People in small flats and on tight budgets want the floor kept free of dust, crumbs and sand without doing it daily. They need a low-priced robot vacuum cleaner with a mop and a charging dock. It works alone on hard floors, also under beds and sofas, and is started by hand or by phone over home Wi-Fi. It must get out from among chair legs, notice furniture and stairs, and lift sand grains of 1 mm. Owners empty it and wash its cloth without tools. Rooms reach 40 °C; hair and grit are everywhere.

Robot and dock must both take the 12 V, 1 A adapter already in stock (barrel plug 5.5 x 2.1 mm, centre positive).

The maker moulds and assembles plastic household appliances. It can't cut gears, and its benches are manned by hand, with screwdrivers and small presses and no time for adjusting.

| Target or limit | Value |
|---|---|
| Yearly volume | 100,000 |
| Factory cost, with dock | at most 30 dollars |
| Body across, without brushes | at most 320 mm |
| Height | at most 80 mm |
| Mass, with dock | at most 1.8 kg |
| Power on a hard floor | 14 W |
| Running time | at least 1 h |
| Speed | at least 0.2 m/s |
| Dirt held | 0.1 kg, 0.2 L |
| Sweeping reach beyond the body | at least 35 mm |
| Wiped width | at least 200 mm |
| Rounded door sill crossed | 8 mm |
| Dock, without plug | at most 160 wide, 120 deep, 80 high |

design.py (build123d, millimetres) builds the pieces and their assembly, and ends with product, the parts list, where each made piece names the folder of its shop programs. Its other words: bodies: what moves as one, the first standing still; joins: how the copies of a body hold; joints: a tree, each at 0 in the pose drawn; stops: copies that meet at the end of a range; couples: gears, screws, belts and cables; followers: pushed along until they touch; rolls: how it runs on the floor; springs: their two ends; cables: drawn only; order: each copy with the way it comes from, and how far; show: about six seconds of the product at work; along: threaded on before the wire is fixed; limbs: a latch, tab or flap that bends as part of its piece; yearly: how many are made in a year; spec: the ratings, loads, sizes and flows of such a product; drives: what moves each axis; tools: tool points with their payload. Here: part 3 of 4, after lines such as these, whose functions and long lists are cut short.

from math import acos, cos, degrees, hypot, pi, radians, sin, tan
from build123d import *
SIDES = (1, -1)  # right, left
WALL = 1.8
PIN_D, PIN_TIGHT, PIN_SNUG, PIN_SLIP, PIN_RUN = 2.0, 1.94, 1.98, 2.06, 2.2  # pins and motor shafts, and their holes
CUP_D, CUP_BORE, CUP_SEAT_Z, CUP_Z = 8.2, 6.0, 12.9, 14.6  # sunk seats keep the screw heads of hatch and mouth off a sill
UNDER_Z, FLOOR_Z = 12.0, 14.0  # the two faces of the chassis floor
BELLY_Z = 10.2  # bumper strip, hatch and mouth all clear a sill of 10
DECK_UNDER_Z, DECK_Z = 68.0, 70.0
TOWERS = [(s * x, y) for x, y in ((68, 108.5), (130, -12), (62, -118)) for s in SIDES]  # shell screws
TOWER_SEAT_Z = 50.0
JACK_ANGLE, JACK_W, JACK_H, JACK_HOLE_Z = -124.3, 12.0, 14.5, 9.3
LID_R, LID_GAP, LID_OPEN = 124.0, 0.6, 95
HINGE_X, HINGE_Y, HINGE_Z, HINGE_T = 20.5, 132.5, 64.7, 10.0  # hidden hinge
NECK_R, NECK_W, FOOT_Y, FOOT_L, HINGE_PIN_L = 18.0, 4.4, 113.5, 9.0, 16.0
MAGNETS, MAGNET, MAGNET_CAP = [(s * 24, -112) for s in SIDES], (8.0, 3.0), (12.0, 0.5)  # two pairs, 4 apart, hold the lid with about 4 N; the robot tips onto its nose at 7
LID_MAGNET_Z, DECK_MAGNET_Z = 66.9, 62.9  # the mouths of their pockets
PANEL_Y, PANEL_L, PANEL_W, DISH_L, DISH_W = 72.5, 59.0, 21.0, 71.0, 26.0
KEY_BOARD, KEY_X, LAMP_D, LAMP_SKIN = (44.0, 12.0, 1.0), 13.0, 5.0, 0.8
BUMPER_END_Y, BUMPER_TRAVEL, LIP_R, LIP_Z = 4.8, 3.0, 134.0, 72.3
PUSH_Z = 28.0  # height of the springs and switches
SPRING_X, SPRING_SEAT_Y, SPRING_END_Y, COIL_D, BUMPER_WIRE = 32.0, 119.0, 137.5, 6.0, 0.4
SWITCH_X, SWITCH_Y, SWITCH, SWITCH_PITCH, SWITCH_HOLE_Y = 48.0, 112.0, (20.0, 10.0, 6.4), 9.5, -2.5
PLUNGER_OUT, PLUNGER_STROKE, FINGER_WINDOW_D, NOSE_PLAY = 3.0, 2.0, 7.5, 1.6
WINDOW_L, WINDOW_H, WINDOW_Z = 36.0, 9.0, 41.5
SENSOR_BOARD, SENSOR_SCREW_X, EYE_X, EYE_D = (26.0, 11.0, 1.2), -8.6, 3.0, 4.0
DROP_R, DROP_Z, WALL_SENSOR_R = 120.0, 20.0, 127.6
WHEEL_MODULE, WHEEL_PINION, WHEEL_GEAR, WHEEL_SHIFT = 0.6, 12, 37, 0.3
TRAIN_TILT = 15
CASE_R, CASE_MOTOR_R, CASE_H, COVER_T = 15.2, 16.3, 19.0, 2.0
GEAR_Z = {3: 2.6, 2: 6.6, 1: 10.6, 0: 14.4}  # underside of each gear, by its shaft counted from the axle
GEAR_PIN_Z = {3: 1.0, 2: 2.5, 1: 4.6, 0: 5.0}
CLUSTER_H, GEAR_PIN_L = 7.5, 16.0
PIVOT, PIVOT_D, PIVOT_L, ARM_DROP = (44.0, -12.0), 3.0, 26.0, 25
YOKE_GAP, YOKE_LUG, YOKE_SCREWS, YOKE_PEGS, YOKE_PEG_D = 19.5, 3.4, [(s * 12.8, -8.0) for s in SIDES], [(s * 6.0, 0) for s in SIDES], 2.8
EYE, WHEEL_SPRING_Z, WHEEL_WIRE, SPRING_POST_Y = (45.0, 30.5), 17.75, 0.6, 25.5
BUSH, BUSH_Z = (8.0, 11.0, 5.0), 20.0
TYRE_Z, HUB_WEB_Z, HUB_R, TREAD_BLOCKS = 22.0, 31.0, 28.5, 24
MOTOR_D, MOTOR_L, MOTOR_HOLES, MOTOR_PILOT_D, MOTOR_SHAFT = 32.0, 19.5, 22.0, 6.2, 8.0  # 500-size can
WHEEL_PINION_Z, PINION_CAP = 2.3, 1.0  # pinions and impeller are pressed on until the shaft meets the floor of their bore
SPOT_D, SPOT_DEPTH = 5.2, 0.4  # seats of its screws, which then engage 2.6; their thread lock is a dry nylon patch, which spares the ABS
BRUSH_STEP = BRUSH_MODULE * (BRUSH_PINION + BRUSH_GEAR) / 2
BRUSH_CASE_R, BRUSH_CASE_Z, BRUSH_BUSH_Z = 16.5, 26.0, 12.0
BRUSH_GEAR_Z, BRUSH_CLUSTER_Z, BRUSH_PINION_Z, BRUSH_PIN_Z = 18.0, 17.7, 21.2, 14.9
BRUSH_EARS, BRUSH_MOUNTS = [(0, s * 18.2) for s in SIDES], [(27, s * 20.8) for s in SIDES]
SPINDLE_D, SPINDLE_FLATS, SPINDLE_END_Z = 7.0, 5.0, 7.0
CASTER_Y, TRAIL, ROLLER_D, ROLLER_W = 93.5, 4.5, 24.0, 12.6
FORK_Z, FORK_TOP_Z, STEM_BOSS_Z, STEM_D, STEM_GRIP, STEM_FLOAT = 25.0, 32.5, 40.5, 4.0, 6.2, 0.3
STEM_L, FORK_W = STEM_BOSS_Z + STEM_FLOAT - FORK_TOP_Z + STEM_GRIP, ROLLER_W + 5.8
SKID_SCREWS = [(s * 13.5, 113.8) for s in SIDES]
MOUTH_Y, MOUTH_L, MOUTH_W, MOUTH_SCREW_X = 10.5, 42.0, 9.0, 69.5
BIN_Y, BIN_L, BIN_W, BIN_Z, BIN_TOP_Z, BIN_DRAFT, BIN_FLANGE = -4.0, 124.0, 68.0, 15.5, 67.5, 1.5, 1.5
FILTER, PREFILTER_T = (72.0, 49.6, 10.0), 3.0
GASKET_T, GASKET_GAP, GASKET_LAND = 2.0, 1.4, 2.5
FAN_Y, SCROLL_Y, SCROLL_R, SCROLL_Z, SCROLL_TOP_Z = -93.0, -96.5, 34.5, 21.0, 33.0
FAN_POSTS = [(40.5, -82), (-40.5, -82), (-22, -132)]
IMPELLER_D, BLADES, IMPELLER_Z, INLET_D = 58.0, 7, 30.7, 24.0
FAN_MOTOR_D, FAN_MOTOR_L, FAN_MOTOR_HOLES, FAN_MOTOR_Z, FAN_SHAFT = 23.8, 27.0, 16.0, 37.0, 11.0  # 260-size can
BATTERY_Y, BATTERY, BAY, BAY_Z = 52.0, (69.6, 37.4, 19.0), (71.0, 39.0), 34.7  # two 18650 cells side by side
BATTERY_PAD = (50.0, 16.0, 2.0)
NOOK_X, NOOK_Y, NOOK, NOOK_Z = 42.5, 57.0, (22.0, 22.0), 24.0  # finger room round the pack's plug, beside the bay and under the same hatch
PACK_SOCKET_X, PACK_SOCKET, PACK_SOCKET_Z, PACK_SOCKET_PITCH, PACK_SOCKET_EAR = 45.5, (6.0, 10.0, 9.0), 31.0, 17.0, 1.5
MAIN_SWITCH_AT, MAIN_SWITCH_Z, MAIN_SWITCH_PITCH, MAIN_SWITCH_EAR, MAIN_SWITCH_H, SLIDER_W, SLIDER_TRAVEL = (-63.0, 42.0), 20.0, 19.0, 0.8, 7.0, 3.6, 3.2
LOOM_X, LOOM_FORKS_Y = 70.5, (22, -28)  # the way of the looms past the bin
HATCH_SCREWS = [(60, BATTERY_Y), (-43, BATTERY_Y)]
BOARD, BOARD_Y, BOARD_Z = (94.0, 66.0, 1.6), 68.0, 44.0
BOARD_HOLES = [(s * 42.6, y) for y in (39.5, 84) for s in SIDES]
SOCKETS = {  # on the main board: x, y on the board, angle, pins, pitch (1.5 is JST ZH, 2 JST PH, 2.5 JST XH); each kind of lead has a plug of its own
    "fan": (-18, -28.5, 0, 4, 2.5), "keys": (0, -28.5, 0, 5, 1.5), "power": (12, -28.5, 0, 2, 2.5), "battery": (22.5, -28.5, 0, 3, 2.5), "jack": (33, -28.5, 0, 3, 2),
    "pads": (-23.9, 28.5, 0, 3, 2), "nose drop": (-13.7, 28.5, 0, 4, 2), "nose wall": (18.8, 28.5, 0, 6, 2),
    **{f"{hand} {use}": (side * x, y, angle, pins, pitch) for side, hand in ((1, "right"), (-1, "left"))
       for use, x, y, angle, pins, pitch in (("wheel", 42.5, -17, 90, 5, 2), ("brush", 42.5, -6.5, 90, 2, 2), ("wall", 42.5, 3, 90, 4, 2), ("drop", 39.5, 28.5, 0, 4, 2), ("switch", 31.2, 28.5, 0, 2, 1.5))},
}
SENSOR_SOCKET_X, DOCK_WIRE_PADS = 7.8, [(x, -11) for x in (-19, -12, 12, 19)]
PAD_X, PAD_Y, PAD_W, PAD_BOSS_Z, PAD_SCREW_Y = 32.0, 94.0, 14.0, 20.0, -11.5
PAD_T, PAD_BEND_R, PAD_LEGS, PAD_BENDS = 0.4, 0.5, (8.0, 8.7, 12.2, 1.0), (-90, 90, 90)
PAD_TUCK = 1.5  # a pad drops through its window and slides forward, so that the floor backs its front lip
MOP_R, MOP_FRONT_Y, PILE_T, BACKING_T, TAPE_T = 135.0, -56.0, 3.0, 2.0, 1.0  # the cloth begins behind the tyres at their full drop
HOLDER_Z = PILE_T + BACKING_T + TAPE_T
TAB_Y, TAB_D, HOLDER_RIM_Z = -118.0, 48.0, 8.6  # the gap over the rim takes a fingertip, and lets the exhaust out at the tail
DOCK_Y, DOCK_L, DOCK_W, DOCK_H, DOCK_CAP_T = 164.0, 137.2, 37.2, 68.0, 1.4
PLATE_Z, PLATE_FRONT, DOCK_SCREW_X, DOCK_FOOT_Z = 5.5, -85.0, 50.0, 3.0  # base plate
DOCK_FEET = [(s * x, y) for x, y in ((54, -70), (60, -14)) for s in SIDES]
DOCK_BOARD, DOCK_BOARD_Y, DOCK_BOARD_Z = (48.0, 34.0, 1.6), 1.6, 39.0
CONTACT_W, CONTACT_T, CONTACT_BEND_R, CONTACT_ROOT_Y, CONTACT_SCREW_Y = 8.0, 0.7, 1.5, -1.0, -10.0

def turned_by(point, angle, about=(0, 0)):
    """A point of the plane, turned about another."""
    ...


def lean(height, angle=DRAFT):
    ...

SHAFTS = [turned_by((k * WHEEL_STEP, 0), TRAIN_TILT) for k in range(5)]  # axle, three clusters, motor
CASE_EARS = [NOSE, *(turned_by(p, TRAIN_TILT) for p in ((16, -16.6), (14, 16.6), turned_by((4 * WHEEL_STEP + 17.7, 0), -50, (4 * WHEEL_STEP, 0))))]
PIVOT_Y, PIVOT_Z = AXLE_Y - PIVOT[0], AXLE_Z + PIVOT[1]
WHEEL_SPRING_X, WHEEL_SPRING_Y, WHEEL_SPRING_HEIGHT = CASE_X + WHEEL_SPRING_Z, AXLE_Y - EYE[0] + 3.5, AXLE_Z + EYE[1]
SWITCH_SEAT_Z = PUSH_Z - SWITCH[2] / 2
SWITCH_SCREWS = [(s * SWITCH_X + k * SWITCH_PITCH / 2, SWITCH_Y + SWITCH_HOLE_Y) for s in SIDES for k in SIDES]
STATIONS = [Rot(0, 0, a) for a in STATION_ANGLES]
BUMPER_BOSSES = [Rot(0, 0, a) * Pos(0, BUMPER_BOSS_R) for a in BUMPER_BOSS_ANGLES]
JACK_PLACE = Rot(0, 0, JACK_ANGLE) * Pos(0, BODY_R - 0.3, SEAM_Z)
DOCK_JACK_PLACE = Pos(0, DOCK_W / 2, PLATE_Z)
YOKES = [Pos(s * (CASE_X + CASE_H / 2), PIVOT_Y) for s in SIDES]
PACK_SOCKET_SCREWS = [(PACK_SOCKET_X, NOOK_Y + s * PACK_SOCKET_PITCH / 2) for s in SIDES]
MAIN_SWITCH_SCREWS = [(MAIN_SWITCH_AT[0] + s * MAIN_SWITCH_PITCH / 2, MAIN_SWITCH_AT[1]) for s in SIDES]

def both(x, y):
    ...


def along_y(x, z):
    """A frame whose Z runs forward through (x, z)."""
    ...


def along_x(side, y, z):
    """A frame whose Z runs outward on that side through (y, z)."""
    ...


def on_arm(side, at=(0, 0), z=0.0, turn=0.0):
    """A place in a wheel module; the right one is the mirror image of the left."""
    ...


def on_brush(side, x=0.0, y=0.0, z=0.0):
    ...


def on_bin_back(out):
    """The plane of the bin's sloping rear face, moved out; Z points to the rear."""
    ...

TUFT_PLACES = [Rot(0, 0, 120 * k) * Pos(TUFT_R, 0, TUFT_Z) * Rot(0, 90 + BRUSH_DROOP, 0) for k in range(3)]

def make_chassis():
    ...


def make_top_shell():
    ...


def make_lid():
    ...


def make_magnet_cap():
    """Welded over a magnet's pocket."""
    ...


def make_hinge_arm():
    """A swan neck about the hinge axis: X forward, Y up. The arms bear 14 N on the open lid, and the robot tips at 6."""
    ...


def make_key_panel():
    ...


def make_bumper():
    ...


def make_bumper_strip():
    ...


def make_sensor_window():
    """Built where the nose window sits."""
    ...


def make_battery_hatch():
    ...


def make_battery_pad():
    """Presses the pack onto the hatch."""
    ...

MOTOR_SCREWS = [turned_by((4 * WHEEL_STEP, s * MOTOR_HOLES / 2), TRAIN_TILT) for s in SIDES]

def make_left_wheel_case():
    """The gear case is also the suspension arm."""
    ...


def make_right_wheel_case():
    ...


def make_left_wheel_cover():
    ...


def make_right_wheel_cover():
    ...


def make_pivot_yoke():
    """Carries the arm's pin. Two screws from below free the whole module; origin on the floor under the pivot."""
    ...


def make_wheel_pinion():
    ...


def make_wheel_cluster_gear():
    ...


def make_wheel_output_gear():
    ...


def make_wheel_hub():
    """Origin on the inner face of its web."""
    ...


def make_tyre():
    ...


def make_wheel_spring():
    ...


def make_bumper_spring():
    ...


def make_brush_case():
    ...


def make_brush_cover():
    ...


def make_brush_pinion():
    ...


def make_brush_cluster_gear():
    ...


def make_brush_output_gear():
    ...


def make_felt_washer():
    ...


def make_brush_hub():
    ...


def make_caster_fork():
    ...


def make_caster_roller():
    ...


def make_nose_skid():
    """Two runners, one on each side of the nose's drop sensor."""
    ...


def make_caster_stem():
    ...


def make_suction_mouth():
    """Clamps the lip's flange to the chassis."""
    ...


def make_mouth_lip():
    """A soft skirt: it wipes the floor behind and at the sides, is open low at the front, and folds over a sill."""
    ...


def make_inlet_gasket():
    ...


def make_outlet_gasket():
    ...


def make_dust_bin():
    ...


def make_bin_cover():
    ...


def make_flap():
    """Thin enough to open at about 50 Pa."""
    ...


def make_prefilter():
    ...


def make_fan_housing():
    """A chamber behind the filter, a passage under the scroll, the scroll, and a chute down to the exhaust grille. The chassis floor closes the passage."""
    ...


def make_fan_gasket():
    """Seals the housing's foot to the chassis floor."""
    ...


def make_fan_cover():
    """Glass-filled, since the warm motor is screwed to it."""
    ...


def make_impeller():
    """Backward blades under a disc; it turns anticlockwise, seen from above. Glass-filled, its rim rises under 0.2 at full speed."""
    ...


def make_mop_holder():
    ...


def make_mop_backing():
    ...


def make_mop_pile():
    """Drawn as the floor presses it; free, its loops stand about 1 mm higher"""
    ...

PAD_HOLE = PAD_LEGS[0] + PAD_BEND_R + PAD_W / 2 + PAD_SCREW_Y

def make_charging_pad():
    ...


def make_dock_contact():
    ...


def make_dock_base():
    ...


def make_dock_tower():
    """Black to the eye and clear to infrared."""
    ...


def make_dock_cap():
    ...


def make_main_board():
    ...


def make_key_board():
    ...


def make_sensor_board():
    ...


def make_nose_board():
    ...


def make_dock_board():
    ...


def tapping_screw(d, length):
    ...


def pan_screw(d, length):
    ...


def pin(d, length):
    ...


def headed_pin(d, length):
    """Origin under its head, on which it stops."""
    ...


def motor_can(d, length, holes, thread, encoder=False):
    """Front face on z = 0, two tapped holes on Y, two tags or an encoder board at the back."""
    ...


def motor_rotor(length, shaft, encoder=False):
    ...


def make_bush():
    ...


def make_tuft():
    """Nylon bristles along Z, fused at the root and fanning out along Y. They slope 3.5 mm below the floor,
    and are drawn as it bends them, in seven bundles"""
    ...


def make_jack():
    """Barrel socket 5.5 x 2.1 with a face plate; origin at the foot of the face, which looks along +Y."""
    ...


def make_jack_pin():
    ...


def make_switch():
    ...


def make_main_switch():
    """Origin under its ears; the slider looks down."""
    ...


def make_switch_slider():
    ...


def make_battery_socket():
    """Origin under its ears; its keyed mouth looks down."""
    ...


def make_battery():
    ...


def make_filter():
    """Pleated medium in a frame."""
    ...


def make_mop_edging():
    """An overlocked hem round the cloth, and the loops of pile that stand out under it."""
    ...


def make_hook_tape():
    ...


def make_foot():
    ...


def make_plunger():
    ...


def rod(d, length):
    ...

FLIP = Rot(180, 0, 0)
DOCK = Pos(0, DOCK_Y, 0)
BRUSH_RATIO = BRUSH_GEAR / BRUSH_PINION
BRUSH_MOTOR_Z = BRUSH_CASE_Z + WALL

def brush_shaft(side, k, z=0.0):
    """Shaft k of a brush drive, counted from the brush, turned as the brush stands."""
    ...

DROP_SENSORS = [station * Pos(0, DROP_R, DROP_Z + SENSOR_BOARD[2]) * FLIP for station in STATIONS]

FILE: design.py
WALL_SENSORS = [station * along_y(0, WINDOW_Z) * Pos(0, 0, WALL_SENSOR_R) for station in STATIONS]
DOCK_BOARD_PLACE = DOCK * Pos(0, DOCK_BOARD_Y, DOCK_BOARD_Z) * Rot(90, 0, 0)
FILTER_LIFT = Pos(0, 2.15, 0)
MAIN_SWITCH = Pos(*MAIN_SWITCH_AT, MAIN_SWITCH_Z)

if __name__ == "__main__":
    screw_29, screw_22, short_22 = tapping_screw(2.9, 9.5), tapping_screw(2.2, 9.5), tapping_screw(2.2, 6.5)
    long_22, screw_m25, screw_m2 = tapping_screw(2.2, 13), pan_screw(2.5, 4), pan_screw(2, 4)
    wheel_motor, wheel_rotor = motor_can(MOTOR_D, MOTOR_L, MOTOR_HOLES, 2.5, True), motor_rotor(MOTOR_L, MOTOR_SHAFT, True)
    brush_motor, brush_rotor = motor_can(MOTOR_D, MOTOR_L, MOTOR_HOLES, 2.5), motor_rotor(MOTOR_L, MOTOR_SHAFT)
    wheel_pinion, wheel_cluster, wheel_output = make_wheel_pinion(), make_wheel_cluster_gear(), make_wheel_output_gear()
    brush_pinion, brush_cluster, brush_output = make_brush_pinion(), make_brush_cluster_gear(), make_brush_output_gear()
    brush_case, brush_cover, brush_hub, tuft, felt = make_brush_case(), make_brush_cover(), make_brush_hub(), make_tuft(), make_felt_washer()
    hub, tyre, bush, wheel_spring, bumper_spring = make_wheel_hub(), make_tyre(), make_bush(), make_wheel_spring(), make_bumper_spring()
    hinge_arm, window, sensor, switch, plunger = make_hinge_arm(), make_sensor_window(), make_sensor_board(), make_switch(), make_plunger()
    pad, contact, jack, jack_pin, tape, foot = make_charging_pad(), make_dock_contact(), make_jack(), make_jack_pin(), make_hook_tape(), make_foot()
    gear_pin, brush_pin, pivot_pin, hinge_pin, magnet = pin(PIN_D, GEAR_PIN_L), pin(PIN_D, 12), headed_pin(PIVOT_D, PIVOT_L), headed_pin(PIN_D, HINGE_PIN_L), pin(*MAGNET)
    magnet_cap, yoke = make_magnet_cap(), make_pivot_yoke()
    assembly = Compound(children=[
        Location() * make_chassis(),  # Chassis-1
        Location() * make_top_shell(),  # Top shell-1
        *[Pos(x, y, TOWER_SEAT_Z) * FLIP * screw_29 for x, y in TOWERS],  # Shell screw
        Location() * make_lid(),  # Lid-1
        *[Location((s * HINGE_X, HINGE_Y, HINGE_Z), (90, 90, 0)) * hinge_arm for s in SIDES],  # Hinge arm
        *[along_x(s, HINGE_Y, HINGE_Z) * Pos(0, 0, HINGE_X + HINGE_PIN_L / 2) * hinge_pin for s in SIDES],  # Hinge pin
        *[Pos(x, y, z) * magnet for z in (LID_MAGNET_Z, DECK_MAGNET_Z - MAGNET[1]) for x, y in MAGNETS],  # Magnet
        *[Pos(x, y, z) * magnet_cap for z in (LID_MAGNET_Z - MAGNET_CAP[1], DECK_MAGNET_Z) for x, y in MAGNETS],  # Magnet cap
        Pos(0, PANEL_Y, 0) * make_key_panel(),  # Key panel-1
        Pos(0, PANEL_Y, DECK_Z - KEY_BOARD[2]) * make_key_board(),  # Key board-1
        Location() * make_bumper(),  # Bumper-1
        Location() * make_bumper_strip(),  # Bumper strip-1
        *[station * window for station in STATIONS],  # Sensor window
        *[boss * Pos(0, 0, UNDER_Z + 0.2) * FLIP * screw_22 for boss in BUMPER_BOSSES],  # Strip screw
        *[along_y(s * SPRING_X, PUSH_Z) * Pos(0, 0, SPRING_SEAT_Y) * bumper_spring for s in SIDES],  # Bumper spring
        *[Pos(s * SWITCH_X, SWITCH_Y, SWITCH_SEAT_Z) * switch for s in SIDES],  # Bumper switch
        *[along_y(s * SWITCH_X, PUSH_Z) * Pos(0, 0, SWITCH_Y + SWITCH[1] / 2) * plunger for s in SIDES],  # Switch plunger
        *[Pos(x, y, SWITCH_SEAT_Z + SWITCH[2]) * long_22 for x, y in SWITCH_SCREWS],  # Switch screw
        on_arm(1) * make_right_wheel_case(),  # Right wheel case-1
        on_arm(-1) * make_left_wheel_case(),  # Left wheel case-1
        on_arm(1) * make_right_wheel_cover(),  # Right wheel cover-1
        on_arm(-1) * make_left_wheel_cover(),  # Left wheel cover-1
        *[on_arm(s, ear, CASE_H + COVER_T) * screw_22 for s in SIDES for ear in CASE_EARS],  # Wheel case screw
        *[on_arm(s, SHAFTS[4], 0, TRAIN_TILT) * wheel_motor for s in SIDES],  # Wheel motor
        *[on_arm(s, SHAFTS[4]) * wheel_rotor for s in SIDES],  # Wheel rotor
        *[on_arm(s, hole, WALL - SPOT_DEPTH) * screw_m25 for s in SIDES for hole in MOTOR_SCREWS],  # Wheel motor screw
        *[on_arm(s, SHAFTS[4], WHEEL_PINION_Z, TRAIN_TILT) * wheel_pinion for s in SIDES],  # Wheel pinion
        *[on_arm(s, SHAFTS[k], GEAR_Z[k], TRAIN_TILT) * wheel_cluster for s in SIDES for k in (1, 2, 3)],  # Wheel cluster gear
        *[on_arm(s, SHAFTS[0], GEAR_Z[0], TRAIN_TILT) * wheel_output for s in SIDES],  # Wheel output gear
        *[on_arm(s, SHAFTS[k], GEAR_PIN_Z[k]) * gear_pin for s in SIDES for k in range(4)],  # Wheel gear pin
        *[on_arm(s, z=BUSH_Z) * bush for s in SIDES],  # Axle bush
        *[on_arm(s, z=HUB_WEB_Z, turn=TRAIN_TILT) * hub for s in SIDES],  # Wheel hub
        *[on_arm(s, z=HUB_WEB_Z, turn=TRAIN_TILT) * tyre for s in SIDES],  # Tyre
        *[on_arm(s, z=HUB_WEB_Z + 2) * screw_29 for s in SIDES],  # Wheel screw
        *[place * yoke for place in YOKES],  # Pivot yoke
        *[place * along_x(1, 0, PIVOT_Z) * Pos(0, 0, YOKE_GAP / 2 + YOKE_LUG) * pivot_pin for place in YOKES],  # Pivot pin
        *[place * Pos(x, y, UNDER_Z) * FLIP * screw_29 for place in YOKES for x, y in YOKE_SCREWS],  # Yoke screw
        *[along_y(s * WHEEL_SPRING_X, WHEEL_SPRING_HEIGHT) * Pos(0, 0, WHEEL_SPRING_Y) * wheel_spring for s in SIDES],  # Wheel spring
        *[on_brush(s) * brush_case for s in SIDES],  # Brush case
        *[on_brush(s) * brush_cover for s in SIDES],  # Brush cover
        *[on_brush(s, *ear, BRUSH_MOTOR_Z) * screw_22 for s in SIDES for ear in BRUSH_EARS],  # Brush case screw
        *[on_brush(s, *ear, BRUSH_MOTOR_Z) * screw_29 for s in SIDES for ear in BRUSH_MOUNTS],  # Brush mount screw
        *[on_brush(s, 2 * BRUSH_STEP, 0, BRUSH_MOTOR_Z) * FLIP * brush_motor for s in SIDES],  # Brush motor
        *[brush_shaft(s, 2, BRUSH_MOTOR_Z) * FLIP * brush_rotor for s in SIDES],  # Brush rotor
        *[on_brush(s, 2 * BRUSH_STEP, k * MOTOR_HOLES / 2, BRUSH_CASE_Z + SPOT_DEPTH) * FLIP * screw_m25 for s in SIDES for k in SIDES],  # Brush motor screw
        *[brush_shaft(s, 2, BRUSH_PINION_Z) * brush_pinion for s in SIDES],  # Brush pinion
        *[brush_shaft(s, 1, BRUSH_CLUSTER_Z) * brush_cluster for s in SIDES],  # Brush cluster gear
        *[on_brush(s, BRUSH_STEP, 0, BRUSH_PIN_Z) * brush_pin for s in SIDES],  # Brush gear pin
        *[brush_shaft(s, 0) * brush_output for s in SIDES],  # Brush output gear
        *[on_brush(s, z=BRUSH_BUSH_Z - 1) * felt for s in SIDES],  # Felt washer
        *[brush_shaft(s, 0) * brush_hub for s in SIDES],  # Brush hub
        *[brush_shaft(s, 0) * place * tuft for s in SIDES for place in TUFT_PLACES],  # Tuft
        *[on_brush(s, z=SPINDLE_END_Z - 1.4) * FLIP * screw_22 for s in SIDES],  # Brush screw
        Pos(0, CASTER_Y, 0) * make_caster_fork(),  # Caster fork-1
        Pos(0, CASTER_Y, STEM_BOSS_Z + STEM_FLOAT) * make_caster_stem(),  # Caster stem-1
        along_x(1, CASTER_Y - TRAIL, ROLLER_D / 2) * make_caster_roller(),  # Caster roller-1
        along_x(1, CASTER_Y - TRAIL, ROLLER_D / 2) * Pos(0, 0, FORK_W / 2) * headed_pin(PIN_D, 18),  # Caster axle-1
        Location() * make_nose_skid(),  # Nose skid-1
        *[Pos(x, y, BELLY_Z) * FLIP * short_22 for x, y in SKID_SCREWS],  # Skid screw
        Pos(0, MOUTH_Y, 0) * make_suction_mouth(),  # Suction mouth-1
        Pos(0, MOUTH_Y, 0) * make_mouth_lip(),  # Mouth lip-1
        *[Pos(x, y, CUP_SEAT_Z) * FLIP * screw_29 for x, y in both(MOUTH_SCREW_X, MOUTH_Y)],  # Mouth screw
        Pos(0, MOUTH_Y, FLOOR_Z) * make_inlet_gasket(),  # Inlet gasket-1
        Location() * make_dust_bin(),  # Dust bin-1
        Pos(0, BIN_Y, 0) * make_bin_cover(),  # Bin cover-1
        Location() * make_flap(),  # Flap-1
        on_bin_back(-WALL - FILTER[2]) * FILTER_LIFT * make_filter(),  # Pleated filter-1
        on_bin_back(-WALL - FILTER[2] - PREFILTER_T) * FILTER_LIFT * make_prefilter(),  # Prefilter-1
        on_bin_back(GASKET_GAP - GASKET_T) * make_outlet_gasket(),  # Outlet gasket-1
        Pos(0, 0, FLOOR_Z) * make_fan_gasket(),  # Fan gasket-1
        Location() * make_fan_housing(),  # Fan housing-1
        Location() * make_fan_cover(),  # Fan cover-1
        *[Pos(x, y, SCROLL_TOP_Z + WALL) * screw_29 for x, y in FAN_POSTS],  # Fan screw
        Pos(0, FAN_Y, FAN_MOTOR_Z) * Rot(180, 0, 90) * motor_can(FAN_MOTOR_D, FAN_MOTOR_L, FAN_MOTOR_HOLES, 2),  # Fan motor-1
        Pos(0, FAN_Y, FAN_MOTOR_Z) * FLIP * motor_rotor(FAN_MOTOR_L, FAN_SHAFT),  # Fan rotor-1
        *[Pos(x, y, FAN_MOTOR_Z - WALL) * FLIP * screw_m2 for x, y in both(FAN_MOTOR_HOLES / 2, FAN_Y)],  # Fan motor screw
        Pos(0, FAN_Y, IMPELLER_Z) * make_impeller(),  # Impeller-1
        Pos(0, BATTERY_Y, FLOOR_Z + 0.3) * make_battery(),  # Battery pack-1
        Pos(0, BATTERY_Y, BAY_Z - BATTERY_PAD[2]) * make_battery_pad(),  # Battery pad-1
        Pos(0, BATTERY_Y, 0) * make_battery_hatch(),  # Battery hatch-1
        *[Pos(x, y, CUP_SEAT_Z) * FLIP * screw_29 for x, y in HATCH_SCREWS],  # Hatch screw
        Pos(PACK_SOCKET_X, NOOK_Y, PACK_SOCKET_Z) * make_battery_socket(),  # Battery socket-1
        *[Pos(x, y, PACK_SOCKET_Z + PACK_SOCKET_EAR) * short_22 for x, y in PACK_SOCKET_SCREWS],  # Socket screw
        MAIN_SWITCH * make_main_switch(),  # Main switch-1
        MAIN_SWITCH * Pos(SLIDER_TRAVEL / 2, 0) * make_switch_slider(),  # Switch slider-1
        *[Pos(x, y, MAIN_SWITCH_Z + MAIN_SWITCH_EAR) * short_22 for x, y in MAIN_SWITCH_SCREWS],  # Main switch screw
        Pos(0, BOARD_Y, BOARD_Z) * make_main_board(),  # Main board-1
        *[Pos(x, y, BOARD_Z + BOARD[2]) * screw_29 for x, y in BOARD_HOLES],  # Board screw
        *[place * sensor for place in DROP_SENSORS + WALL_SENSORS[1:]],  # Sensor board
        WALL_SENSORS[0] * make_nose_board(),  # Nose board-1
        *[place * Pos(SENSOR_SCREW_X, 0) * FLIP * short_22 for place in DROP_SENSORS],  # Sensor screw
        *[Location((x, y + PAD_SCREW_Y - PAD_HOLE, PAD_BOSS_Z), (0, 0, 90)) * pad for x, y in both(PAD_X, PAD_Y)],  # Charging pad
        *[Pos(x, y + PAD_SCREW_Y, PAD_BOSS_Z + PAD_T) * short_22 for x, y in both(PAD_X, PAD_Y)],  # Pad screw
        *[place * jack for place in (JACK_PLACE, DOCK * DOCK_JACK_PLACE)],  # Jack
        *[place * along_y(0, JACK_HOLE_Z) * jack_pin for place in (JACK_PLACE, DOCK * DOCK_JACK_PLACE)],  # Jack pin
        Location() * make_mop_holder(),  # Mop holder-1
        *[Pos(x, y, HOLDER_Z - TAPE_T) * tape for x, y in (*both(60, -76), (0, TAB_Y))],  # Hook tape
        Pos(0, 0, PILE_T) * make_mop_backing(),  # Mop backing-1
        Location() * make_mop_pile(),  # Mop pile-1
        Location() * make_mop_edging(),  # Mop edging-1
        DOCK * make_dock_base(),  # Dock base-1
        DOCK * make_dock_tower(),  # Dock tower-1
        DOCK * Pos(0, 0, DOCK_H - DOCK_CAP_T) * make_dock_cap(),  # Dock cap-1
        DOCK * Pos(0, 0, DOCK_H - 11.2) * rod(3, 11),  # Light pipe-1
        DOCK_BOARD_PLACE * make_dock_board(),  # Dock board-1
        *[DOCK * Location((x, y, PLATE_Z - WALL - CONTACT_T), (0, 0, -90)) * contact for x, y in both(PAD_X, CONTACT_ROOT_Y)],  # Dock contact
        *[DOCK * Pos(x, y, PLATE_Z - WALL - CONTACT_T) * FLIP * short_22 for x, y in both(PAD_X, CONTACT_SCREW_Y)],  # Contact screw
        *[DOCK * Pos(x, y, TOWER_SEAT_Z) * FLIP * screw_29 for x, y in both(DOCK_SCREW_X, 0)],  # Dock screw
        *[DOCK * Pos(x, y, DOCK_FOOT_Z) * foot for x, y in DOCK_FEET],  # Dock foot
    ])


# The product

UP, DOWN, AHEAD, BACK, ACROSS = [0, 0, 1], [0, 0, -1], [0, 1, 0], [0, -1, 0], [-1, 0, 0]
HANDS = ((1, "right", 1), (-1, "left", 2))  # side, its name, its copies' number
WHITE, DARK, BLACK, NATURAL = "#f1f3fa plastic", "#3a3a3c plastic", "black plastic", "#efeadb plastic"


def spot(place, x=0.0, y=0.0, z=0.0):
    return [round(v, 3) for v in (place * Pos(x, y, z)).position]


def copies(name, count, group=1):
    """The names of one group of so many copies."""
    return [f"{name}-{count * (group - 1) + k + 1}" for k in range(count)]


def made(name, material, finish, **more):
    return {name: {"folder": name.lower().replace(" ", "_"), "material": material, "finish": finish, **more}}


def motor(name, rotor, sold_as, grams, holes, thread, pitch):
    tapped = [{"male": False, "d": thread, "pitch": pitch, "from": [0, s * holes / 2, 0], "to": [0, s * holes / 2, -3.2]} for s in SIDES]
    return {name: {"bought": sold_as, "material": "steel", "finish": "zinc steel", "grams": grams, "threads": tapped}, rotor: {"bought": sold_as, "material": "steel", "finish": "steel"}}


def put(names, way, travel, **more):
    return {"put": [names] if isinstance(names, str) else names, "from": way, "travel": travel, **more}


def hinge(name, on, at, axis, **more):
    return {"name": name, "type": "hinge", "on": on, "moves": name, "at": at, "axis": axis, **more}


JACK_NAME = "DC jack 5.5 x 2.1 with face plate, 12 V 2 A"
SWITCH_NAME = "long-stroke microswitch 20 x 10 x 6.4, plunger 0.5 N, trips at 0.6 of 2.5 mm, 30 V 1 A"
MAIN_SWITCH_NAME = "slide switch 24 x 7.4 with ears and detent, on-off, 30 V 6 A"
pieces = {
    **made("Chassis", "ABS", DARK), **made("Top shell", "PP", WHITE), **made("Lid", "PP", WHITE), **made("Hinge arm", "PP", WHITE), **made("Magnet cap", "PP", WHITE),
    **made("Key panel", "ABS", WHITE), **made("Bumper", "ABS", WHITE), **made("Bumper strip", "ABS", DARK), **made("Sensor window", "PC", "#14284a plastic"),
    **made("Right wheel case", "ABS", BLACK), **made("Left wheel case", "ABS", BLACK), **made("Right wheel cover", "ABS", BLACK), **made("Left wheel cover", "ABS", BLACK),
    **made("Wheel pinion", "PA6", NATURAL), **made("Wheel cluster gear", "acetal (POM)", "white plastic"), **made("Wheel output gear", "PA6", NATURAL),
    **made("Pivot yoke", "ABS", BLACK), **made("Wheel hub", "ABS", BLACK), **made("Tyre", "TPE", "grey rubber"),
    **made("Wheel spring", "stainless steel 304", "stainless steel"), **made("Bumper spring", "stainless steel 304", "stainless steel"),
    **made("Brush case", "acetal (POM)", BLACK), **made("Brush cover", "acetal (POM)", BLACK), **made("Brush hub", "ABS", BLACK), **made("Felt washer", "felt", "grey felt"),
    **made("Brush pinion", "PA6", NATURAL), **made("Brush cluster gear", "acetal (POM)", "white plastic"), **made("Brush output gear", "PA6", NATURAL),

    **made("Nose skid", "acetal (POM)", BLACK), **made("Caster fork", "acetal (POM)", BLACK), **made("Caster roller", "PA6", "white plastic"), **made("Caster stem", "cold-heading steel C10C", "zinc steel"),
    **made("Suction mouth", "ABS", DARK), **made("Mouth lip", "TPE", "grey rubber"), **made("Inlet gasket", "foam", "black foam"), **made("Outlet gasket", "foam", "black foam"),
    **made("Dust bin", "PC", "clear", set=True), **made("Bin cover", "ABS", "grey plastic"), **made("Flap", "silicone", "grey rubber"), **made("Prefilter", "foam", "grey foam"),
    **made("Fan housing", "ABS", BLACK), **made("Fan cover", "PBT-GF30", BLACK), **made("Fan gasket", "foam", "black foam"), **made("Impeller", "PA6-GF30", NATURAL),
    **made("Battery hatch", "ABS", DARK), **made("Battery pad", "foam", "black foam"),
    **made("Main board", "FR4", "green"), **made("Key board", "FR4", "green"), **made("Sensor board", "FR4", "green"), **made("Nose board", "FR4", "green"), **made("Dock board", "FR4", "green"),
    **made("Charging pad", "brass C260", "nickel"), **made("Dock contact", "phosphor bronze", "nickel", flexible=True),
    **made("Mop holder", "ABS", DARK), **made("Mop backing", "fabric", "white fabric"), **made("Mop pile", "fabric", "#d5daea fabric"),
    **made("Dock base", "ABS", BLACK), **made("Dock tower", "PC", "#2b292c plastic"), **made("Dock cap", "ABS", "#4a494d plastic"),
    **{f"{use} screw": {"bought": "TAPPING 2.9x9.5"} for use in ("Shell", "Wheel", "Yoke", "Brush mount", "Mouth", "Fan", "Hatch", "Board", "Dock")},
    **{f"{use} screw": {"bought": "TAPPING 2.2x9.5"} for use in ("Strip", "Wheel case", "Brush case", "Brush")},
    **{f"{use} screw": {"bought": "TAPPING 2.2x6.5"} for use in ("Sensor", "Pad", "Contact", "Socket", "Main switch", "Skid")},
    **{f"{use} screw": {"bought": "ISO7045 M2.5x4"} for use in ("Wheel motor", "Brush motor")},
    "Switch screw": {"bought": "TAPPING 2.2x13"}, "Fan motor screw": {"bought": "ISO7045 M2x4"},
    **{name: {"bought": f"round-head pin {size}, straight knurl 3 long under the head", "material": "steel", "finish": "nickel"}
       for name, size in (("Hinge pin", "2 x 16"), ("Pivot pin", "3 x 26"), ("Caster axle", "2 x 18"))},
    "Wheel gear pin": {"bought": "ISO2338 2x16"}, "Brush gear pin": {"bought": "ISO2338 2x12"}, "Magnet": {"bought": "MAGNET 8x3"}, "Dock foot": {"bought": "FOOT 10x3"},
    **motor("Wheel motor", "Wheel rotor", "DC motor 500 size 32 x 19.5, 7.4 V 2.6 W, 6300 rpm at 2.5 mN m, knurled shaft, with Hall encoder", 40, MOTOR_HOLES, 2.5, 0.45),
    **motor("Brush motor", "Brush rotor", "DC motor 500 size 32 x 19.5, 7.4 V 2.2 W, 5400 rpm at 2.4 mN m, knurled shaft", 37, MOTOR_HOLES, 2.5, 0.45),
    **motor("Fan motor", "Fan rotor", "DC motor 260 size 23.8 x 27, 7.4 V 8 W, 15000 rpm at 3.5 mN m, knurled shaft", 30, FAN_MOTOR_HOLES, 2, 0.4),
    "Axle bush": {"bought": "sintered bronze bush 8 x 11 x 5, oiled", "material": "sintered bronze", "finish": "bronze"},
    "Bumper switch": {"bought": SWITCH_NAME, "material": "PBT-GF30", "finish": BLACK, "grams": 2},
    "Switch plunger": {"bought": SWITCH_NAME, "material": "PBT-GF30", "finish": "red plastic", "grams": 0.1},
    "Main switch": {"bought": MAIN_SWITCH_NAME, "material": "steel", "finish": "zinc steel", "grams": 2.5},
    "Switch slider": {"bought": MAIN_SWITCH_NAME, "material": "PBT-GF30", "finish": "red plastic", "grams": 0.3},
    "Battery socket": {"bought": "keyed panel socket with ears, 3 pins at 2.5 pitch, 30 V 5 A", "material": "PA6", "finish": NATURAL, "grams": 1},
    "Jack": {"bought": JACK_NAME, "material": "PBT-GF30", "finish": "#262626 plastic", "grams": 2.5},
    "Jack pin": {"bought": JACK_NAME, "material": "brass", "finish": "nickel", "grams": 0.3},
    "Battery pack": {"bought": "Li-ion battery pack 2S 18650, 7.4 V 2600 mAh, with protection board, thermistor and plug", "finish": "#1f63c6 plastic", "grams": 95},
    "Pleated filter": {"bought": "pleated H10 air filter 72 x 50 x 10 in a frame", "material": "card", "finish": "white paper", "grams": 6},
    "Tuft": {"bought": "tuft of nylon bristles 0.2 x 68", "material": "PA6", "finish": "#6f6a60 plastic", "grams": 0.6, "flexible": True},
    "Hook tape": {"bought": "hook-and-loop tape 20 wide, adhesive hook side and sew-on loop side", "material": "fabric", "finish": "white fabric", "grams": 1},
    "Mop edging": {"bought": "microfibre loop edging, by the metre", "material": "fabric", "finish": "#dfe1ea fabric", "grams": 2},
    "Light pipe": {"bought": "light pipe 3 x 11", "material": "PC", "finish": "clear", "grams": 0.1},
}

bodies = {
    "frame": ["Chassis-1"],
    "lid": ["Lid-1", *copies("Hinge arm", 2), *copies("Magnet", 2), *copies("Magnet cap", 2)],
    "bumper": ["Bumper-1", "Bumper strip-1", *copies("Sensor window", 3), *copies("Strip screw", 5)],
    "bin": ["Dust bin-1", "Bin cover-1", "Flap-1", "Pleated filter-1", "Prefilter-1"],
    "fan": ["Fan rotor-1", "Impeller-1"],
    "caster": ["Caster fork-1", "Caster stem-1", "Caster axle-1"],
    "roller": ["Caster roller-1"],
    "power": ["Switch slider-1"],
    "dock": ["Dock base-1", "Dock tower-1", "Dock cap-1", "Light pipe-1", "Dock board-1", "Jack-2", "Jack pin-2",
             *copies("Dock contact", 2), *copies("Contact screw", 2), *copies("Dock screw", 2), *copies("Dock foot", 4)],
}
joints = [
    hinge("lid", "frame", [0, HINGE_Y, HINGE_Z], ACROSS, range=[0, LID_OPEN]),
    {"name": "bumper", "type": "slide", "on": "frame", "moves": "bumper", "at": [0, SPRING_END_Y, PUSH_Z], "axis": BACK, "range": [0, BUMPER_TRAVEL]},
    # A hand sets the bin. Its weight and the drag of the outlet gasket, 5 to 8 N together, keep it down against the 3 N of the inlet gasket
    {"name": "bin", "type": "slide", "on": "frame", "moves": "bin", "at": [0, BIN_Y, BIN_Z], "axis": UP, "range": [0, 60], "comes_out": True, "holds_by": "hand", "after": {"lid": LID_OPEN}},
    {"name": "power", "type": "slide", "on": "frame", "moves": "power", "at": spot(MAIN_SWITCH), "axis": ACROSS, "range": [0, SLIDER_TRAVEL], "holds_by": ["Main switch-1", "Switch slider-1"]},
    hinge("fan", "frame", [0, FAN_Y, IMPELLER_Z], UP),
    hinge("caster", "frame", [0, CASTER_Y, FORK_TOP_Z], UP),
    hinge("roller", "caster", [0, CASTER_Y - TRAIL, ROLLER_D / 2], ACROSS),
    {"name": "dock", "type": "slide", "on": "frame", "moves": "dock", "at": [0, DOCK_Y, PLATE_Z], "axis": AHEAD, "range": [0, 200], "loose": True},
]
stops = [
    {"joint": "lid", "at": 0, "between": ["Lid-1", "Top shell-1"]},
    {"joint": "lid", "at": LID_OPEN, "between": ["Hinge arm-1", "Top shell-1"]},
    {"joint": "bumper", "at": 0, "between": ["Bumper strip-1", "Chassis-1"]},
    {"joint": "bumper", "at": BUMPER_TRAVEL, "between": ["Bumper strip-1", "Chassis-1"]},
    {"joint": "bin", "at": 0, "between": ["Dust bin-1", "Chassis-1"]},
]
joins = [
    # Key board, gaskets, battery pad, hook tape, dock cap and feet are stuck on with adhesive film; the welds are ultrasonic, on beads that are not drawn
    ["Key panel-1", "Top shell-1", "snap"], ["Key board-1", "Key panel-1", "glue"],
    *[[name, "Bumper-1", "glue"] for name in copies("Sensor window", 3)],
    ["Caster stem-1", "Caster fork-1", "press"], ["Caster axle-1", "Caster fork-1", "press"], ["Impeller-1", "Fan rotor-1", "press"],
    ["Inlet gasket-1", "Chassis-1", "glue"], ["Outlet gasket-1", "Fan housing-1", "glue"], ["Fan gasket-1", "Chassis-1", "glue"], ["Battery pad-1", "Chassis-1", "glue"],
    ["Bin cover-1", "Dust bin-1", "snap"], ["Dust bin-1", "Flap-1", "stake"],
    ["Mop holder-1", "Chassis-1", "snap"], ["Mop pile-1", "Mop backing-1", "sew"], ["Mop edging-1", "Mop backing-1", "sew"],
    # Each tape is two halves, which part when the cloth is washed; they are drawn as one
    *[join for name in copies("Hook tape", 3) for join in ([name, "Mop holder-1", "glue"], [name, "Mop backing-1", "sew"])],
    ["Jack pin-1", "Jack-1", "press"], ["Jack pin-2", "Jack-2", "press"],  # as the jack is sold
    ["Dock cap-1", "Dock tower-1", "glue"], ["Light pipe-1", "Dock tower-1", "glue"],
    *[[name, "Dock base-1", "glue"] for name in copies("Dock foot", 4)],
]
couples, springs, followers, modules = [], [], [], []
# Wheels: 2.5 mN m x 90.4 x 0.66 = 0.15 N m at 70 rpm and 0.35 A; the driver limits the current to 0.83 A, which is 0.36 N m and 44 MPa in the last teeth.
# Brushes: 2.4 mN m x 31.4 x 0.8 = 0.06 N m; the peak is a little under the motor's stall, at which the controller switches off.
drives = [{"joint": "fan", "by": ["Fan motor-1", "Fan rotor-1"], "rated": 0.0035, "peak": 0.012, "speed": 90000}]
for side, hand, n in HANDS:
    case, cover = f"{hand.title()} wheel case-1", f"{hand.title()} wheel cover-1"
    clusters, pins, tufts = copies("Wheel cluster gear", 3, n), copies("Wheel gear pin", 4, n), copies("Tuft", 3, n)
    arm, wheel, brush, plunge = f"{hand} arm", f"{hand} wheel", f"{hand} brush", f"{hand} switch"
    train = [wheel, *(f"{wheel} gear {k}" for k in (1, 2, 3)), f"{wheel} rotor"]
    gears = [f"Wheel output gear-{n}", *clusters, f"Wheel pinion-{n}"]
    brush_train = [brush, f"{brush} gear", f"{brush} rotor"]
    brush_gears = [f"Brush output gear-{n}", f"Brush cluster gear-{n}", f"Brush pinion-{n}"]
    outward, inward = [side, 0, 0], [-side, 0, 0]
    bodies |= {
        arm: [case, cover, f"Wheel motor-{n}", f"Axle bush-{n}", *pins, *copies("Wheel case screw", 4, n), *copies("Wheel motor screw", 2, n)],
        wheel: [gears[0], f"Wheel hub-{n}", f"Tyre-{n}", f"Wheel screw-{n}"],
        **{train[k]: [gears[k]] for k in (1, 2, 3)},
        train[4]: [f"Wheel rotor-{n}", gears[4]],
        brush: [brush_gears[0], f"Brush hub-{n}", f"Brush screw-{n}", f"Felt washer-{n}", *tufts],
        brush_train[1]: [brush_gears[1]],
        brush_train[2]: [f"Brush rotor-{n}", brush_gears[2]],
        plunge: [f"Switch plunger-{n}"],
    }
    joints += [
        hinge(arm, "frame", spot(on_arm(side, PIVOT, CASE_H / 2)), ACROSS, range=[0, ARM_DROP], lifted=True),
        *[hinge(train[k], arm, spot(on_arm(side, SHAFTS[k], CASE_H / 2)), ACROSS) for k in range(5)],
        *[hinge(brush_train[k], "frame", spot(brush_shaft(side, k, BRUSH_GEAR_Z)), [0, 0, side]) for k in range(3)],
        {"name": plunge, "type": "slide", "on": "frame", "moves": plunge, "at": [side * SWITCH_X, SWITCH_Y, PUSH_Z], "axis": BACK, "range": [0, PLUNGER_STROKE]},
    ]
    stops += [{"joint": arm, "at": at, "between": [case, "Chassis-1"]} for at in (0, ARM_DROP)]
    couples += [{"follows": train[k + 1], "drive": train[k], "ratio": -WHEEL_GEAR / WHEEL_PINION, "between": [gears[k + 1], gears[k]]} for k in range(4)]
    couples += [{"follows": brush_train[k + 1], "drive": brush_train[k], "ratio": -BRUSH_RATIO, "between": [brush_gears[k + 1], brush_gears[k]]} for k in range(2)]
    followers.append({"joint": plunge, "between": [f"Switch plunger-{n}", "Bumper-1"], "toward": -1})
    springs += [
        {"copy": f"Wheel spring-{n}", "from": [arm, [side * WHEEL_SPRING_X, WHEEL_SPRING_Y, WHEEL_SPRING_HEIGHT]], "to": ["frame", [side * WHEEL_SPRING_X, SPRING_POST_Y, WHEEL_SPRING_HEIGHT]]},
        {"copy": f"Bumper spring-{n}", "from": ["frame", [side * SPRING_X, SPRING_SEAT_Y, PUSH_Z]], "to": ["bumper", [side * SPRING_X, SPRING_END_Y, PUSH_Z]]},
    ]
    drives += [
        {"joint": wheel, "by": [f"Wheel motor-{n}", f"Wheel rotor-{n}"], "rated": 0.15, "peak": 0.36, "speed": 420},
        {"joint": brush, "by": [f"Brush motor-{n}", f"Brush rotor-{n}"], "rated": 0.06, "peak": 0.25, "speed": 1030},
    ]
    joins += [
        [f"Hinge arm-{n}", "Lid-1", "weld"], [f"Hinge pin-{n}", "Top shell-1", "press"], [f"Magnet cap-{n}", "Lid-1", "weld"], [f"Magnet cap-{n + 2}", "Top shell-1", "weld"],
        [f"Axle bush-{n}", cover, "press"], [gears[4], f"Wheel rotor-{n}", "press"],
        [f"Tyre-{n}", f"Wheel hub-{n}", "overmould"], [f"Pivot pin-{n}", f"Pivot yoke-{n}", "press"],
        [f"Brush gear pin-{n}", f"Brush case-{n}", "press"], [brush_gears[2], f"Brush rotor-{n}", "press"], *[[name, f"Brush hub-{n}", "glue"] for name in tufts],
    ]
    modules += [
        {"group": wheel, "steps": [{"put": [f"Wheel hub-{n}"]}, put(f"Tyre-{n}", outward, 20)]},
        {"group": f"{hand} wheel module", "steps": [
            {"put": [case]}, put([f"Wheel motor-{n}", f"Wheel rotor-{n}"], inward, 15), put(copies("Wheel motor screw", 2, n), outward, 25),
            put(gears[4], outward, 20), put(pins, outward, 20), *[put(gears[k], outward, 22) for k in (3, 2, 1, 0)],
            put(cover, outward, 25), put(f"Axle bush-{n}", outward, 15), put(copies("Wheel case screw", 4, n), outward, 15),
            put(f"@{wheel}", outward, 15), put(f"Wheel screw-{n}", outward, 15), put(f"Pivot yoke-{n}", DOWN, 15), put(f"Pivot pin-{n}", [1, 0, 0], 30)]},
        put(f"@{hand} wheel module", UP, 75), put(copies("Yoke screw", 2, n), DOWN, 15), put(f"Wheel spring-{n}", UP, 15),
        {"group": f"{hand} brush motor", "steps": [
            {"put": [f"Brush cover-{n}"]}, put([f"Brush motor-{n}", f"Brush rotor-{n}"], UP, 15), put(copies("Brush motor screw", 2, n), DOWN, 12), put(brush_gears[2], DOWN, 12)]},
        {"group": f"{hand} brush drive", "steps": [
            {"put": [f"Brush case-{n}"]}, put(f"Brush gear pin-{n}", UP, 15), put(brush_gears[0], UP, 25), put(brush_gears[1], UP, 15),
            put(f"@{hand} brush motor", UP, 15), put(copies("Brush case screw", 2, n), UP, 35)]},
        put(f"@{hand} brush drive", UP, 65), put(copies("Brush mount screw", 2, n), UP, 55),
        {"group": brush, "steps": [{"put": [f"Brush hub-{n}"]}, *[
            put(name, [b - a for a, b in zip(spot(brush_shaft(side, 0) * place), spot(brush_shaft(side, 0) * place, z=1))], 15) for name, place in zip(tufts, TUFT_PLACES)]]},
    ]


def cable(d, colour, corners, body="frame", last=None):
    """Straight runs between corners, bent to a little over three diameters. Its far end may ride on another body."""
    points = [Vector(corner) for corner in corners]
    ways = [(b - a).normalized() for a, b in zip(points, points[1:])]
    through = [(points[0], ways[0])]
    for corner, before, after in zip(points[1:], ways, ways[1:]):
        back = lean(3.2 * d, before.get_angle(after) / 2)
        through += [(corner - before * back, before), (corner + after * back, after)]
    through.append((points[-1], ways[-1]))
    carriers = [body] * (len(through) - 2) + [last or body] * 2
    return {"d": d, "finish": f"{colour} rubber", "through": [[on, [round(v, 2) for v in at], [round(v, 3) for v in way]] for on, (at, way) in zip(carriers, through)]}


def plug(name, z, pin):
    """Up to a height from one pin of a socket of the main board: 0 is its first, -1 its last."""
    x, y, angle, pins, pitch = SOCKETS[name]
    x, y = turned_by((x + pitch * (pin % pins - (pins - 1) / 2), y), angle, (x, y))
    return [(x, BOARD_Y + y, BOARD_Z + BOARD[2]), (x, BOARD_Y + y, z)]


def beside(corners, step):
    """The same way for the next wire of a loom."""
    return [(x + step, y + step, z + step) for x, y, z in corners]


def past_bin(side):
    """The way of a loom from the main board, along the bin and round its rear corner."""
    return [*[(side * (LOOM_X - 1.5), y, 56) for y in (34, -42)], (side * 41.5, -42, 56), (side * 41.5, -66, 56)]


LEAD_D, SIGNAL_D, LOW_RUN, HIGH_RUN, TOP_RUN = 1.3, 0.9, 57.0, 60.5, 63.5  # 22 and 28 AWG
LOOM = ("red", "black", "yellow", "white", "blue")
SENSOR_LOOM = ("red", "white", "black", "yellow", "blue", "green")
cables = []
for k, colour in enumerate(LOOM):  # the keys' loom has a loop, so that the top shell lifts before it is unplugged
    start = plug("keys", LOW_RUN, k)
    loop = [(start[0][0], 47 + k), (k - 34, 47 + k), (k - 34, 64 - k), (k - 2, 64 - k), (k - 2, PANEL_Y - 2.4)]
    cables.append(cable(SIGNAL_D, colour, [*start, *[(*at, LOW_RUN) for at in loop], (*loop[-1], DECK_Z - KEY_BOARD[2])]))
for k, colour in enumerate(("red", "white", "black")):  # the pack's leads end in its plug, in the nook; a pigtail goes on from the socket to the board
    lane, start = NOOK_Y + 2.5 * (k - 1), plug("battery", TOP_RUN, k)
    cables += [
        cable(LEAD_D, colour, [(BATTERY[0] / 2, lane, 15.5), (PACK_SOCKET_X, lane, 15.5), (PACK_SOCKET_X, lane, PACK_SOCKET_Z - 2)]),
        cable(LEAD_D, colour, [*start, (55, lane, TOP_RUN), (55, lane, 38), (PACK_SOCKET_X, lane, 38), (PACK_SOCKET_X, lane, PACK_SOCKET_Z + PACK_SOCKET_EAR)]),
    ]
for k, (side, colour) in enumerate(zip(SIDES, ("red", "black"))):
    fan_tag = FAN_Y - side * (FAN_MOTOR_D / 2 - 4), FAN_MOTOR_Z + FAN_MOTOR_L + 1
    jack_tag, dock_tag = spot(JACK_PLACE, side * 2.5, -16, 10.5), spot(DOCK * DOCK_JACK_PLACE, side * 2.75, -17, 9.3)
    jack_pad, contact_pad = (spot(DOCK_BOARD_PLACE, *DOCK_WIRE_PADS[n]) for n in ((2, 3), (1, 0))[k])
    switch_tag = spot(MAIN_SWITCH, side * 2.4, 0, MAIN_SWITCH_H + 3)
    pad_x, contact = side * (PAD_X - 5), spot(DOCK, side * PAD_X, CONTACT_ROOT_Y - 2, PLATE_Z - WALL)
    cables += [
        cable(LEAD_D, colour, [*plug("fan", HIGH_RUN + LEAD_D * k, -k), *beside([(-28, 36, HIGH_RUN), (-50, 34, 56), *past_bin(-1), (-30, -80, 64)], LEAD_D * k), (-16, *fan_tag), (-1, *fan_tag)]),
        cable(LEAD_D, colour, [*plug("jack", 57.4 - 1.4 * k, -k), *beside([(44, 34, 56), *past_bin(1), (48, -96, 63), (94, -96, 63), (105.2, -86, 63)], 1.4 - 1.4 * k), (*jack_tag[:2], 64.4 - 1.4 * k), jack_tag]),
        cable(LEAD_D, "red", [*plug("power", TOP_RUN - 1.4 + 1.4 * k, k), (*switch_tag[:2], TOP_RUN - 1.4 + 1.4 * k), switch_tag]),
        cable(LEAD_D, colour, [*plug("pads", 56 + 2 * k, -k), *[(-23 + side * 5, 106, z) for z in (56 + 2 * k, 37)], *([(14, 105.5, 37)] if side > 0 else []), (pad_x, 80, 37), (pad_x, 80, PAD_BOSS_Z + PAD_T)]),
        cable(LEAD_D, colour, [jack_pad, *[(jack_pad[0], DOCK_Y + 10.5, z) for z in (jack_pad[2], dock_tag[2])], (jack_pad[0], *dock_tag[1:]), dock_tag], "dock"),
        cable(LEAD_D, colour, [contact_pad, *[(x, DOCK_Y + 7, contact_pad[2]) for x in (contact_pad[0], side * 30)], (*contact[:2], 10), contact], "dock"),
    ]
for station, name, detour in zip(STATIONS, ("nose", "right", "left"), ([], [(72, 96, HIGH_RUN)], [(-72, 96, HIGH_RUN)])):
    for k, colour in enumerate(SENSOR_LOOM[:4]):
        x, step = SENSOR_SOCKET_X + k - 1.5, k - 1.5
        rise = -step if name == "right" else step
        drop = ((step - 6, 112 + 1.6 * step, HIGH_RUN + rise), (step - 6, 116 + 1.6 * step, 43 + step), (x, DROP_R, 33 + step), (x, DROP_R, DROP_Z + SENSOR_BOARD[2]))
        cables.append(cable(SIGNAL_D, colour, [*plug(f"{name} drop", HIGH_RUN + rise, k), *beside(detour, rise), *[spot(station, *at) for at in drop]]))
    wires = SOCKETS[f"{name} wall"][3]
    for k, colour in enumerate(SENSOR_LOOM[:wires]):
        step = k - (wires - 1) / 2
        x, y, z = (SENSOR_SOCKET_X, 110 - step, WINDOW_Z - step) if name == "nose" else (SENSOR_SOCKET_X + step, 112, WINDOW_Z)
        wall = ((x, y, LOW_RUN - 1 + step), (x, y, z), (x, WALL_SENSOR_R, z))
        cables.append(cable(SIGNAL_D, colour, [*plug(f"{name} wall", LOW_RUN - 1 + step, k), *[spot(station, *at) for at in wall]]))
for side, hand, n in HANDS:
    x, y, z = spot(on_arm(side, SHAFTS[4], 0, TRAIN_TILT), -10, 0, -MOTOR_L - 4.5)
    for k, colour in enumerate(LOOM):
        step = k - 2
        loop = [(LOOM_X + 1 + step, 51 + 2 * step), (LOOM_X + 1 + step, -43 - step), (47 + step, -43 - step), (47 + step, y - step / 2)]
        tail = [(across, y - step / 2, z + 1.5 * step) for across in (side * (47 + step), x)]
        cables.append(cable(SIGNAL_D, colour, [*plug(f"{hand} wheel", HIGH_RUN, k), *[(side * a, b, HIGH_RUN) for a, b in loop], *tail], last=f"{hand} arm"))
    for k, (end, colour) in enumerate(zip(SIDES, ("red", "black"))):
        tag = spot(on_brush(side, 2 * BRUSH_STEP - end * (MOTOR_D / 2 - 4), 0, BRUSH_MOTOR_Z + MOTOR_L + 2))
        terminal = side * SWITCH_X - end * 8, SWITCH_Y - SWITCH[1] / 2 - 1.5
        cables += [
            cable(LEAD_D, colour, [*plug(f"{hand} brush", HIGH_RUN, k), (*tag[:2], HIGH_RUN), tag]),
            cable(SIGNAL_D, colour, [*plug(f"{hand} switch", 56, k), (*terminal, 56), (*terminal, SWITCH_SEAT_Z + 4.4)]),
        ]

order = [
    {"put": ["Chassis-1"]},
    {"put": copies("Charging pad", 2), "path": [[0, -PAD_TUCK, 0], [0, 0, 60]]}, put(copies("Pad screw", 2), UP, 60),
    put(copies("Sensor board", 3), UP, 50), put(copies("Sensor screw", 3), UP, 55), put(["Sensor board-4", "Sensor board-5", "Nose board-1"], UP, 40),
    put("Battery socket-1", UP, 50), put(copies("Socket screw", 2), UP, 50), put(["Main switch-1", "Switch slider-1"], UP, 60), put(copies("Main switch screw", 2), UP, 55),
    {"group": "caster", "steps": [{"put": ["Caster fork-1"]}, put("Caster roller-1", DOWN, 20), put("Caster axle-1", [1, 0, 0], 30)]},
    put("@caster", DOWN, 30), put("Caster stem-1", UP, 50), put("Nose skid-1", DOWN, 15), put(copies("Skid screw", 2), DOWN, 15),
    {"group": "mouth", "steps": [{"put": ["Suction mouth-1"]}, put("Mouth lip-1", UP, 15)]},
    put("@mouth", DOWN, 10), put(copies("Mouth screw", 2), DOWN, 20), put(["Inlet gasket-1", "Fan gasket-1"], UP, 60),
    *modules,
    {"group": "fan housing", "steps": [{"put": ["Fan housing-1"]}, put("Outlet gasket-1", AHEAD, 10)]},
    {"group": "fan motor", "steps": [{"put": ["Fan cover-1"]}, put(["Fan motor-1", "Fan rotor-1"], UP, 15), put(copies("Fan motor screw", 2), DOWN, 15), put("Impeller-1", DOWN, 15)]},
    put("@fan housing", UP, 60), put("@fan motor", UP, 50), put(copies("Fan screw", 3), UP, 45),
    put([*copies("Bumper switch", 2), *copies("Switch plunger", 2)], UP, 50), put(copies("Switch screw", 4), UP, 55), put(copies("Bumper spring", 2), AHEAD, 30),
    put(["Jack-1", "Jack pin-1"], UP, 55), put("Main board-1", UP, 30), put(copies("Board screw", 4), UP, 35),
    {"group": "bin", "steps": [{"put": ["Dust bin-1"]}, put("Flap-1", UP, 30), put("Pleated filter-1", [0, -lean(1, BIN_DRAFT), 1], 55), put("Prefilter-1", [0, -lean(1, BIN_DRAFT), 1], 55), put("Bin cover-1", UP, 20)]},
    put("@bin", UP, 60),
    {"group": "panel", "steps": [{"put": ["Key panel-1"]}, put("Key board-1", DOWN, 15)]},
    {"group": "lid", "steps": [{"put": ["Lid-1"]}, put(copies("Magnet", 2), DOWN, 10), put(copies("Magnet cap", 2), DOWN, 10)]},
